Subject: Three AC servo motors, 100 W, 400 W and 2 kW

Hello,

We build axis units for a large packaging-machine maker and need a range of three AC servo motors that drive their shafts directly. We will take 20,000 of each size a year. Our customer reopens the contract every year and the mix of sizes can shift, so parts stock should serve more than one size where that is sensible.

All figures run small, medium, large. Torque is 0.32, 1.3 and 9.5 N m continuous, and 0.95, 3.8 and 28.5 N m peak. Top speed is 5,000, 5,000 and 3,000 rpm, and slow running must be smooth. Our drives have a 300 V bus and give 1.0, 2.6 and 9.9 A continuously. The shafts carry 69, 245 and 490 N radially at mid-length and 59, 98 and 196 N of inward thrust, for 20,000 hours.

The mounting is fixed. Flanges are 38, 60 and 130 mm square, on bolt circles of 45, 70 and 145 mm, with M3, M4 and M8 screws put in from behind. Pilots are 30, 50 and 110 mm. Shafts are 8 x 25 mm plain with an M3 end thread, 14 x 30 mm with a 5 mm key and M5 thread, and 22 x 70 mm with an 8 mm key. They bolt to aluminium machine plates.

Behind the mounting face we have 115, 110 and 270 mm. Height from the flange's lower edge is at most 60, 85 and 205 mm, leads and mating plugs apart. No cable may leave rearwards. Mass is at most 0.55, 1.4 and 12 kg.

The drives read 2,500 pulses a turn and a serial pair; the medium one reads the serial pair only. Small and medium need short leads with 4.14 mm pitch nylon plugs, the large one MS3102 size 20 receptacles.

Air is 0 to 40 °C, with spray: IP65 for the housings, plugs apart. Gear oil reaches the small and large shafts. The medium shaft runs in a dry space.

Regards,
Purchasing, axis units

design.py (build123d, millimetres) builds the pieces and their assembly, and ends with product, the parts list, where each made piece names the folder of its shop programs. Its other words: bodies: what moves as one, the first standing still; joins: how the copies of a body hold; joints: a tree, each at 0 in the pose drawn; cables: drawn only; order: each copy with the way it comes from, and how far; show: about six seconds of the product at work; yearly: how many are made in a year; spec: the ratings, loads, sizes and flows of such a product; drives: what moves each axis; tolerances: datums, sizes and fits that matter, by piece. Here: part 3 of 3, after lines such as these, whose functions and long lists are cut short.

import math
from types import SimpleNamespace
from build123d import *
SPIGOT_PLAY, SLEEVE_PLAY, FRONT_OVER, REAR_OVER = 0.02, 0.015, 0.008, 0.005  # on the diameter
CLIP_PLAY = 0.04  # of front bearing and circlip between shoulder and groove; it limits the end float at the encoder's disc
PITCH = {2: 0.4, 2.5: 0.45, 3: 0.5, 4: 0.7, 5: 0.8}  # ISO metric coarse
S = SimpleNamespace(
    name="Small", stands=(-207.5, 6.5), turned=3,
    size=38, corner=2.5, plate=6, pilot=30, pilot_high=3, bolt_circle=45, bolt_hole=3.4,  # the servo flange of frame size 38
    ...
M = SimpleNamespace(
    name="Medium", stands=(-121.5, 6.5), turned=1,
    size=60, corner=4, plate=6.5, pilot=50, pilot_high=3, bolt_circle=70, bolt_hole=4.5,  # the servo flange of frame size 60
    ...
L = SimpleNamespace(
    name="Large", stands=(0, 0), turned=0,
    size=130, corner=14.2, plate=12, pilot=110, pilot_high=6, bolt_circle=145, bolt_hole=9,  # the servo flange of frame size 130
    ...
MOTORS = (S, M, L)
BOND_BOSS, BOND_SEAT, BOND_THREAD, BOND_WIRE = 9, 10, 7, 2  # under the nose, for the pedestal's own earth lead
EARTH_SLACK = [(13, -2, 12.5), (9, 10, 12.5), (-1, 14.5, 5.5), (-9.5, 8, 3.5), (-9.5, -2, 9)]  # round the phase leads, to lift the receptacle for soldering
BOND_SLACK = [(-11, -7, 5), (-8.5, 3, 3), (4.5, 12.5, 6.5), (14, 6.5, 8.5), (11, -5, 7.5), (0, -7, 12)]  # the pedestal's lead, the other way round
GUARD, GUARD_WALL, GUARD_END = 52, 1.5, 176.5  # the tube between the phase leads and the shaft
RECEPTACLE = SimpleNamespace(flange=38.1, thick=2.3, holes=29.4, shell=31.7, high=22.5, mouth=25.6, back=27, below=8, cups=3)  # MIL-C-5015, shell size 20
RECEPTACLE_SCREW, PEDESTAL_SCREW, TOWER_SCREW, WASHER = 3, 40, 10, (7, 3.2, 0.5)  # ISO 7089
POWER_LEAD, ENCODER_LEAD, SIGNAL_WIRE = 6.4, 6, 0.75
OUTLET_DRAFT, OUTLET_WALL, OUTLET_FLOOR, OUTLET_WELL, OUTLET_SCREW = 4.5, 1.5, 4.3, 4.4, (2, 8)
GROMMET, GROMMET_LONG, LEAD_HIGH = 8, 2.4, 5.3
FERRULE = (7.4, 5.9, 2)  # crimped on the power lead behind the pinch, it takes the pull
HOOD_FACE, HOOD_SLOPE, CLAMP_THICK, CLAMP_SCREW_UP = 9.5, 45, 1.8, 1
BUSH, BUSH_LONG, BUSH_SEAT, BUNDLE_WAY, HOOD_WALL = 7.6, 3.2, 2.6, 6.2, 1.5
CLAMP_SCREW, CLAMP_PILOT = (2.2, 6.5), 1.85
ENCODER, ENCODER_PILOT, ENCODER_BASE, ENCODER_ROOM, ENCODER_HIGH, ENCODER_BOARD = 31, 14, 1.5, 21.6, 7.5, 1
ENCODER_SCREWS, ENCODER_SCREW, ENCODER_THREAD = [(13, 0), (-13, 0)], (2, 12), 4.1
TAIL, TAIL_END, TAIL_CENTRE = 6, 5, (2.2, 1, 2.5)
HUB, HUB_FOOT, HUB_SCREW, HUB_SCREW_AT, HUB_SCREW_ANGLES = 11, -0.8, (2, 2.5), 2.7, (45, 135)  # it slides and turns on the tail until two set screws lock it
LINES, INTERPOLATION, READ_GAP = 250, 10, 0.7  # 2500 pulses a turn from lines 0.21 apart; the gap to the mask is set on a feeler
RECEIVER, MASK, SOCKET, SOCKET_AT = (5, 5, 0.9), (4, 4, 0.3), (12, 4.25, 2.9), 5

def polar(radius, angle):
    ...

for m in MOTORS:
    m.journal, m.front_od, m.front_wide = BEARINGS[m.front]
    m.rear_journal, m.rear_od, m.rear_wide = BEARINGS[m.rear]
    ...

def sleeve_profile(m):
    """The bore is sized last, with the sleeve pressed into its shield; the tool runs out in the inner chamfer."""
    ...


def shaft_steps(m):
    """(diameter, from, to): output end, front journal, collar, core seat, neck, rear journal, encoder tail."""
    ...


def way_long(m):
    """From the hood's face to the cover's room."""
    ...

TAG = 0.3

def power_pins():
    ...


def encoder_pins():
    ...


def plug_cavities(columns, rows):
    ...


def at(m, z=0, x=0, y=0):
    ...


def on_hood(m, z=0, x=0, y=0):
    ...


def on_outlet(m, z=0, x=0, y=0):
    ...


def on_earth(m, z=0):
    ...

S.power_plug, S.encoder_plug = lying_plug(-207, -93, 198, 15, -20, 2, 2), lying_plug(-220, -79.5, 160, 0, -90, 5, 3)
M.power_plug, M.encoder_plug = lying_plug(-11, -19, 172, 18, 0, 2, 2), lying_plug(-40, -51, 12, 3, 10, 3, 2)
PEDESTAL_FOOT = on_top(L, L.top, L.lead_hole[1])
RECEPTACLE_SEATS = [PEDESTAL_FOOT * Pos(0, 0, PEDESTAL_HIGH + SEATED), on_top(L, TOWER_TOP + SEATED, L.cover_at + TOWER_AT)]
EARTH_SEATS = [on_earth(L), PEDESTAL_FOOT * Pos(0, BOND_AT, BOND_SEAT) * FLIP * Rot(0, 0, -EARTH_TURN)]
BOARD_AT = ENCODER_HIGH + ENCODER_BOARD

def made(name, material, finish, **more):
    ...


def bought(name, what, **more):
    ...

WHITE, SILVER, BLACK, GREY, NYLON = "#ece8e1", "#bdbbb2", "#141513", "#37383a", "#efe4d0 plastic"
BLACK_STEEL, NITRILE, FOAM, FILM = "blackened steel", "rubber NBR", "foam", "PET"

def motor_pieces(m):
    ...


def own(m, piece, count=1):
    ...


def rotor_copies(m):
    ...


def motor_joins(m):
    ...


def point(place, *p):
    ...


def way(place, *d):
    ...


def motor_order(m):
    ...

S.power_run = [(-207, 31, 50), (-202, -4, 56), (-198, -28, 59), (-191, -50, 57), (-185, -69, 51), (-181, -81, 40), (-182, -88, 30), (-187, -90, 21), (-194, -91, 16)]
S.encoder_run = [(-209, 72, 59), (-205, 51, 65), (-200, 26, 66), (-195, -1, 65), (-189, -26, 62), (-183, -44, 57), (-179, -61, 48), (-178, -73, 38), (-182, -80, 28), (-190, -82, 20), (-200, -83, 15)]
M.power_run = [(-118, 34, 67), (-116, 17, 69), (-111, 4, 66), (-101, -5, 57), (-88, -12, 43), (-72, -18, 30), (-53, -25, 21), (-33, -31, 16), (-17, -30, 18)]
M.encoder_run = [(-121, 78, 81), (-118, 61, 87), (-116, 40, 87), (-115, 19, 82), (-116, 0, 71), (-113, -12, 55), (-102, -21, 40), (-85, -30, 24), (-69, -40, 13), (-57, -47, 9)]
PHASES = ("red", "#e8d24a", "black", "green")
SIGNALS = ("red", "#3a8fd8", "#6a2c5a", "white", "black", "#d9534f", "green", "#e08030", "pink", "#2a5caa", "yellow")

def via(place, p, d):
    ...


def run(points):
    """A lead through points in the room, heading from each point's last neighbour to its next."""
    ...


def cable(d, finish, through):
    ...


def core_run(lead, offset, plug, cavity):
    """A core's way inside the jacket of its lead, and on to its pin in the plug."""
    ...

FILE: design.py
def motor_cables(m):
    here, d, (hole_x, hole_z, _) = at(m), m.core_wire, m.lead_hole
    on_tag = lambda seat: via(seat, (0, 2.1 * m.earth[2], 0.6 * m.earth[2] + TAG), (0, -1 if m is S else 1, 0.7))  # in the small outlet the core enters the tag's eye from above
    pad_z, tag = m.board_at + m.board[2], on_tag(on_earth(m))
    poles = [via(here, (4.5 - k, SOCKET_AT + SOCKET[1] / 2 + 2, m.seat_at + BOARD_AT + SOCKET[2] / 2), (0, 1, 0)) for k in range(4 if m is M else 10)]
    if m is L:
        cups = [via(RECEPTACLE_SEATS[0], (*p, -RECEPTACLE.below - RECEPTACLE.cups), (0, 0, 1)) for p in power_pins()]
        walls = [via(here, (-x, m.top - 3, hole_z + y), (0, 1, 0)) for x, y in power_pins()]
        slack = lambda x: [via(here, (x, GUARD / 2 + d, hole_z + 2), (0, 0, 1)), via(here, (x, 40, hole_z + 13), (0, 1, 0))]  # on the guard, to lift the receptacle for soldering
        cables = [cable(d, PHASES[k], [via(here, (*m.pads[k], pad_z), (0, 0, 1)), *slack(m.pads[k][0]), walls[pin], cups[pin]]) for k, pin in enumerate((3, 0, 1))]
        pins = [via(RECEPTACLE_SEATS[1], (*p, -RECEPTACLE.below - RECEPTACLE.cups), (0, 0, 1)) for p in sorted(encoder_pins()[:10])]
        loop = lambda x: [via(here, (x, y, m.seat_at + z), heading) for y, z, heading in ((14, 15, (0, 0, 1)), (-12, 20, (0, -1, 0)), (-12, 30, (0, 1, 0)), (25, 24, (0, 1, -0.3)))]  # to draw the cover off
        earthed = lambda start, stops: [start, *run([start[1], *[point(PEDESTAL_FOOT, *p) for p in stops], cups[2][1]])[1:-1], cups[2]]
        cables += [cable(d, PHASES[3], earthed(tag, EARTH_SLACK)), cable(BOND_WIRE, PHASES[3], earthed(on_tag(EARTH_SEATS[1]), BOND_SLACK))]
        return cables + [cable(SIGNAL_WIRE, SIGNALS[k], [poles[k], *loop(4.5 - k), pins[k]]) for k in range(len(poles))]
    power = [via(on_outlet(m), (0, y, LEAD_HIGH), (0, -1, 0)) for y in (m.ferrule_at + FERRULE[2], -2)] + run([point(on_outlet(m), 0, -2, LEAD_HIGH), *m.power_run])[1:]
    signal = [via(on_hood(m), (0, 0, z), (0, 0, 1)) for z in (-BUSH_SEAT, CLAMP_THICK + 1)] + run([point(on_hood(m), 0, 0, CLAMP_THICK + 1), *m.encoder_run])[1:]
    cables = [cable(POWER_LEAD, "#2a2a29", power), cable(ENCODER_LEAD, "#2a2a29", signal)]  # the jackets, with the cores below inside them
    cables += [cable(POWER_LEAD + 1, "#232322", power[-2:]), cable(ENCODER_LEAD + 1, "#232322", signal[-2:])]  # heat-shrink sleeves on their ends
    pins = plug_cavities(2, 2)
    for k, (x, y) in enumerate(m.pads):
        lane = (k - 1) * (d + 0.1)
        if m is S:
            inside = [via(here, (x, y, pad_z), (0, 0, 1)), via(here, (hole_x + lane, m.room / 2 - 0.5, hole_z), (0, 1, 0.2)), via(here, (hole_x + lane, m.top, hole_z + 0.8), (0, 1, 0))]
        else:
            inside = [via(here, (x, y, pad_z + d / 2), (-x / 8, 1, 0.2)), via(here, (lane, m.room / 2, hole_z + 1), (0, 1, 0)), via(here, (lane, m.top, hole_z + 1), (0, 1, 0)),
                      via(on_outlet(m), (-lane, hole_z - m.outlet_at - 6, LEAD_HIGH - 0.7), (0, -1, 0))]
        cables += [cable(d, PHASES[k], inside + core_run(power, (lane, 0.7), m.power_plug, pins[k]))]
    over = [via(on_outlet(m), (0, hole_z - m.outlet_at - 5, LEAD_HIGH + 1), (0, -1, 0))] if m is M else []
    cables += [cable(d, PHASES[3], [tag, *over, *core_run(power, (0, -1), m.power_plug, pins[3])])]
    pins = plug_cavities(5, 3) if m is S else plug_cavities(3, 2)
    for k, pole in enumerate(poles):
        x, z = (SIGNAL_WIRE + 0.02) * (2 - k // 2), (SIGNAL_WIRE + 0.02) * (k % 2 - 0.5)
        if m is S:  # a loop of slack, to plug the lead in while the cover is off
            loop = [via(here, (4.5 - k, y, m.seat_at + up), heading) for y, up, heading in ((11.5, 12.3, (0, 0, 1)), (-7, 14, (0, -1, 0)), (-9.5, 16.5, (0, 0, 1)), (5, 19, (0, 1, 0)))]
        else:
            loop = [via(here, (*polar(13 + 0.8 * k, angle), m.seat_at + 12), (*polar(1, angle - 90), 0)) for angle in (45, -45, -135, -225)]
        inside = [pole, *loop, via(on_hood(m), (-x, z, -way_long(m)), (0, 0, 1))]
        cables += [cable(SIGNAL_WIRE, SIGNALS[k], inside + core_run(signal, (x, -z), m.encoder_plug, pins[k]))]
    return cables + [cable(SIGNAL_WIRE, SIGNALS[-1], core_run(signal[-2:], (0, 1.5), m.encoder_plug, pins[len(poles)]))]  # the screen's drain wire


def motor_tolerances(m):
    """The fits, the run-out between them, and the lengths that set the end float and the wave washer's travel. A js band lies about a size that is drawn with its interference."""
    fit = lambda d, z, size, **more: {"at": [0, -d / 2, z], "size": size, **more}
    face = lambda r, z, place=0.05: {"at": [0, -r, z], "place": place}
    drawing = lambda datums, *features: {"general": "ISO 2768-mK", "datums": [feature["at"] for feature in datums], "features": list(features)}
    rim, spigot, seat, floor = m.stator / 2 + 1, m.stator - SPIGOT_PLAY, m.seat_at - m.shield_at, m.rear_at + m.sleeve_long - m.shield_at
    pilot, stator_seat, rear_spigot = fit(m.pilot, -1, "h7"), fit(m.stator, m.stack_at, "H7"), fit(spigot, -0.3, "h7")
    output, front, _, core, _, rear, tail = [(d, (start + end) / 2) for d, start, end in shaft_steps(m)]
    journals = fit(*front, "js5", ra=0.4), fit(*rear, "js5", ra=0.4)
    outside, inside = [2 * sleeve_profile(m)[k][0] for k in (1, 5)]
    return {
        f"{m.name} front flange": drawing([face(m.top - 1, 0), pilot], pilot, fit(m.front_od, m.front_at + 2, "H7", position=0.04, ra=0.8), fit(m.seal, m.seal_floor - 2, "H8"),
                                          fit(spigot, m.frame_at + 0.3, "h7", position=0.04), face(rim, m.frame_at),
                                          face(m.front_od / 2 - 0.7, m.front_at, CLIP_PLAY / 2), face((m.front_od + m.circlip[1]) / 4, m.groove_end, CLIP_PLAY / 2)),
        f"{m.name} frame": drawing([face(rim, 0), stator_seat], stator_seat, fit(m.stator, m.frame_long - 1.5, "H7", position=0.04), face(rim, m.frame_long)),
        f"{m.name} rear shield": drawing([face(rim, 0), rear_spigot], rear_spigot, fit(m.sleeve, floor - 2, "H7", position=0.04), fit(ENCODER_PILOT, seat - 1, "H8", position=0.05),
                                         face(m.rear_od / 2 - 1, floor), face(ENCODER / 2 - 3, seat)),
        f"{m.name} bearing sleeve": drawing([face(outside / 2 - 0.4, 0), fit(outside, 3, "js7")], fit(outside, 3, "js7"), fit(inside, 3, "JS7", position=0.02, ra=0.8)),
        f"{m.name} shaft": drawing(journals, *journals, fit(*output, "h6", position=0.02, ra=0.8), fit(*core, "js7"), fit(*tail, "js6", position=0.02),
                                   face(m.journal / 2 + 0.4, m.circlip_at), face(m.rear_journal / 2 + 0.4, m.rear_at)),
    }


def axis_name(m):
    return f"{m.name.lower()} shaft"


product = {
    "name": "AC servo motors, 100 W, 400 W and 2 kW",
    "yearly": 20000,
    "pieces": {
        **motor_pieces(S), **motor_pieces(M), **motor_pieces(L),
        **made("Pedestal", "aluminium A380", BLACK + " paint"),
        **made("Lead guard", "phenolic laminate", "#7a4a26 plastic"),
        **made("Pedestal gasket", NITRILE, "black rubber"),
        **made("Receptacle gasket", NITRILE, "black rubber"),
        **made("Outlet grommet", NITRILE, "#c5cdd2 rubber"),
        **made("Lead bush", NITRILE, "black rubber"),
        **made("Encoder frame", "PBT-GF30", "black plastic"),
        **made("Encoder hub", "brass C360", "brass"),
        **made("Encoder board", "FR4", "green"),
        **bought("Encoder disc", f"glass encoder disc 20 x 8 x 1, {LINES} lines with index and commutation tracks", material="glass", finish="clear", grams=0.7),
        **bought("Encoder lamp", "infrared LED 850 nm 20 mA with collimating lens, rated to 125 C", material="epoxy", finish="clear", grams=0.1),
        **bought("Encoder receiver", f"optical encoder receiver chip, six channels, interpolating {INTERPOLATION} times, QFN-32 5 x 5, 5 V, rated to 125 C", material="epoxy", finish="black plastic", grams=0.1),
        **bought("Encoder mask", "glass encoder reticle 4 x 4 x 0.3", material="glass", finish="clear", grams=0.01),
        **bought("Encoder socket", "wire-to-board socket with plug, JST SH pattern, 10 poles, 1 A, rated to 125 C", material="PPS-GF40", finish=NYLON, grams=0.3),
        **bought("Power plug", "Mini-Universal MATE-N-LOK plug 172167-1, 4 poles, 600 V 9 A", material="PA6", finish=NYLON, grams=2),
        **bought("Small encoder plug", "Mini-Universal MATE-N-LOK plug 172171-1, 15 poles", material="PA6", finish=NYLON, grams=6),
        **bought("Medium encoder plug", "Mini-Universal MATE-N-LOK plug 172168-1, 6 poles", material="PA6", finish=NYLON, grams=3),
        **bought("Power receptacle", "circular box receptacle MS3102A20-4P, 4 pins, 500 V 23 A", material="aluminium", finish="#23251f paint", grams=32),
        **bought("Encoder receptacle", "circular box receptacle MS3102A20-29P, 17 pins", material="aluminium", finish="#23251f paint", grams=34),
        **bought("Earth tag", "shakeproof solder tag M2, tail bent up", material="brass", finish="tin"),
        **bought("Large earth tag", "shakeproof solder tag M4, tail bent up", material="brass", finish="tin"),
        **bought("Medium screw O-ring", "ORING {}x{}".format(M.cover_screw[0], M.screw_ring[0])),
        **bought("Lead ferrule", "brass crimp ring {} x {} x {}, crimped on the cable".format(*FERRULE), material="brass", finish="brass"),
        **bought("Receptacle washer", f"ISO7089 M{RECEPTACLE_SCREW}", finish=BLACK_STEEL),
        # the thread lock also seals the tapped holes that go through a wall
        **bought("Hub screw, thread lock", "ISO4026 M{}x{}".format(*HUB_SCREW)),
        **bought("Encoder screw, thread lock", "ISO7045 M{}x{}".format(*ENCODER_SCREW)),
        **bought("Earth screw", "ISO7045 M{}x{}".format(*S.earth[2:])),
        **bought("Large earth screw", "ISO7045 M{}x{}".format(*L.earth[2:])),
        **bought("Outlet screw, thread lock", "ISO7045 M{}x{}".format(*OUTLET_SCREW), finish=BLACK_STEEL),
        **bought("Clamp screw", "TAPPING {}x{}".format(*CLAMP_SCREW), finish=BLACK_STEEL),
        **bought("Pedestal screw, thread lock", f"long pan head screw DIN 7985 M{RECEPTACLE_SCREW} x {PEDESTAL_SCREW}", material="steel", finish=BLACK_STEEL,
                 threads=[{"male": True, "d": RECEPTACLE_SCREW, "pitch": PITCH[RECEPTACLE_SCREW], "from": [0, 0, 0], "to": [0, 0, -PEDESTAL_SCREW]}]),
        **bought("Receptacle screw, thread lock", f"ISO7045 M{RECEPTACLE_SCREW}x{TOWER_SCREW}", finish=BLACK_STEEL),
    },
    "bodies": {"housings": [], **{f"{m.name.lower()} rotor": rotor_copies(m) for m in MOTORS}},
    "joins": [join for m in MOTORS for join in motor_joins(m)],
    "joints": [{"name": axis_name(m), "type": "hinge", "on": "housings", "moves": f"{m.name.lower()} rotor", "at": point(at(m), 0, 0, m.front_at), "axis": way(at(m), 0, 0, -1)} for m in MOTORS],
    "drives": [{"joint": axis_name(m), "by": own(m, "stator coil") + own(m, "rotor magnet"), "rated": m.rated, "peak": m.peak, "speed": m.rpm * 6, "brake": False} for m in MOTORS],
    "cables": [c for m in MOTORS for c in motor_cables(m)],
    "order": [step for m in (L, M, S) for step in motor_order(m)],
    "show": [
        {"move": {axis_name(m): 90 for m in MOTORS}, "seconds": 1},
        {"move": {axis_name(m): -90 for m in MOTORS}, "seconds": 1},
        {"move": {axis_name(S): 1440, axis_name(M): 1080, axis_name(L): 720}, "seconds": 4, "steady": True},
    ],
    "tolerances": motor_tolerances(S) | motor_tolerances(M) | motor_tolerances(L) | {"Encoder hub": {"general": "ISO 2768-fH", "features": [{"at": [0, -TAIL / 2, HUB_SCREW_AT], "size": "H7"}]}},
    "spec": {
        "grams": 12170,
        "volts": 200, "watts": 2500,  # the supply of the three drives, and the sum of the three outputs
        "ip": 65,  # of the housings; not of the nylon plugs, nor of the medium motor's open shaft
        "mates": [[own(m, "front flange")[0], f"PCD {m.bolt_circle}"] for m in MOTORS],
        "loads": [load for m in MOTORS for load in (
            {"on": own(m, "shaft")[0], "newtons": m.radial, "way": [0, 0, -1], "at": point(at(m), 0, 0, -m.shaft_out / 2)},
            {"on": own(m, "shaft")[0], "newtons": m.axial, "way": way(at(m), 0, 0, 1), "at": point(at(m), 0, 0, -m.shaft_out)},
            {"joint": axis_name(m), "newton_metres": m.peak})],
    },
}
